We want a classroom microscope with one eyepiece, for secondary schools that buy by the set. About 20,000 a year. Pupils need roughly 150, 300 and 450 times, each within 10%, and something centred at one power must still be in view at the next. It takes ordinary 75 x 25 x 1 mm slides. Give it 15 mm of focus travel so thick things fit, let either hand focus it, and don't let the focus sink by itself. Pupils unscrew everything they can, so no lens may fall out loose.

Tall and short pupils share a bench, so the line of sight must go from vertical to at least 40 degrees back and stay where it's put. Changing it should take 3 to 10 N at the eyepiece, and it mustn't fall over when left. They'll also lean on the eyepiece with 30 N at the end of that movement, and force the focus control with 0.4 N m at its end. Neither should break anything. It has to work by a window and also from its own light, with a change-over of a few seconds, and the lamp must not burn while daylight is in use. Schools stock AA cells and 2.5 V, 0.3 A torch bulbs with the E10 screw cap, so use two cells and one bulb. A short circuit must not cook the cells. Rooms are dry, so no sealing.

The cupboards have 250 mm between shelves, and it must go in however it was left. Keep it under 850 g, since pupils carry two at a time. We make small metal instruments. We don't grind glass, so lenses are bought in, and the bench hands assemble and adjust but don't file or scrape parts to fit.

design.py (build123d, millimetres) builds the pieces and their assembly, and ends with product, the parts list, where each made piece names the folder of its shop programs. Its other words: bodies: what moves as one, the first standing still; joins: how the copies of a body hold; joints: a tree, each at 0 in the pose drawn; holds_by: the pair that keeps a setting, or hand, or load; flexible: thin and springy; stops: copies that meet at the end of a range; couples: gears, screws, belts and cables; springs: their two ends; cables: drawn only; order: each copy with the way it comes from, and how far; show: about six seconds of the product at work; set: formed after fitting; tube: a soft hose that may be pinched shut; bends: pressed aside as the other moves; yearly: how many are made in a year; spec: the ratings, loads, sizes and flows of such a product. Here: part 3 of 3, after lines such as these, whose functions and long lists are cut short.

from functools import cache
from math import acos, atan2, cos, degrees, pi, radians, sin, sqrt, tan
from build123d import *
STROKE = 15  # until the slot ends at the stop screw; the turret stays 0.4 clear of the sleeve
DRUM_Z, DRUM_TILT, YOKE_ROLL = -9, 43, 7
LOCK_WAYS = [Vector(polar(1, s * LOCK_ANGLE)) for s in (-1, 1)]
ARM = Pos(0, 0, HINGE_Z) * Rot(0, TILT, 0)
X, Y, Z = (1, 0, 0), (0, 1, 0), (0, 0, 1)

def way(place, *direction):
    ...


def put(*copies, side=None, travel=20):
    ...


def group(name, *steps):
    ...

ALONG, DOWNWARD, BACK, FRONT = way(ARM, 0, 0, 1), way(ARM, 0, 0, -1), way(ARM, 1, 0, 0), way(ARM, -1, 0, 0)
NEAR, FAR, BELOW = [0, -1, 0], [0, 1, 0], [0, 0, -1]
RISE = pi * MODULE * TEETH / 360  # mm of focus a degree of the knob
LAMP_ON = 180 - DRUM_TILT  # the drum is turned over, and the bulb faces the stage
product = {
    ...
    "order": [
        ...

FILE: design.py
        group("arm", put("Arm-1"), put("@tube", side=ALONG, travel=65), put("Stop screw-1", side=FAR), put("Pinion shaft-1", side=BACK), put("Pressure plate-1", side=BACK),
              put("Plate screw-1", "Plate screw-2", side=BACK), put("Knob-1", side=NEAR), put("Knob-2", side=FAR), put("Upper tube-1", side=ALONG), put("@eyepiece", side=ALONG, travel=30),
              {"put": ["@turret"], "path": [way(ARM, 0, 0, -7), way(ARM, -40, 0, 0)]}, *[put(f"Neck screw-{k}", side=way(ARM, *w), travel=10) for k, w in enumerate(LOCK_WAYS, 1)],
              put("Stage-1", side=FRONT, travel=65), put("Stage screw-1", "Stage screw-2", side=DOWNWARD),
              put("Slide clip-1", "Slide clip-2", side=ALONG), put("Clip screw-1", "Clip screw-2", side=ALONG),
              *[put(c, side=FRONT) for c in ("Contact bush-1", "Contact strip-1", "Insulating washer-1", "Strip screw-1")], put("@yoke", side=FRONT, travel=30),
              *[put(c, side=BACK) for c in ("Swivel washer-1", "Swivel nut-1", "Solder tag-1", "Swivel nut-2")], put("Hinge washer-1", side=NEAR), put("Hinge washer-2", side=FAR)),
        group("tray", put("Battery tray-1"), put("Cell terminal-1", "Cell terminal-2", "Bridge strip-1", side=BELOW),
              put("Terminal rivet-1", "Terminal rivet-2", side=NEAR, travel=5), put("Terminal rivet-3", "Terminal rivet-4", side=FAR, travel=5), put("Fuse-1", side=FAR)),

        put("Base-1"), put("Grommet-1", side=Z), put("@arm", side=[0, 0, 1], travel=50), *[put(c, side=FAR, travel=35) for c in ("Hinge spring-1", "Hinge spring-2", "Hinge bolt-1")], put("Hinge nut-1", side=NEAR),

        put("Cable tie-1", side=BELOW), put("@tray", side=BELOW), put("Tray screw-1", "Tray screw-2", side=BELOW), put("Cell-1", "Cell-2", side=BELOW),  # the leads are threaded before the tie is closed
        put("Cover-1", side=BELOW), put("Cover screw-1", "Cover screw-2", "Cover screw-3", side=BELOW),
    ],
    "show": [
        {"move": {"knob": 240}, "seconds": 1}, {"move": {"turret": 120}, "seconds": 1}, {"move": {"swivel": -YOKE_ROLL}, "seconds": 0.4}, {"move": {"flip": LAMP_ON}, "seconds": 1.2},
        {"light": True, "seconds": 0.5}, {"move": {"knob": 1 / RISE}, "seconds": 1}, {"move": {"tilt": 25}, "seconds": 1},
    ],
    "spec": {"volts": 3, "watts": 0.9, "work": [{"drive": "knob", "by": "finger", "out": "focus", "travel": STROKE, "newtons": 3}],
             "loads": [{"joint": "knob", "newton_metres": 0.4}, {"joint": "tilt", "newtons": 30}]},
}
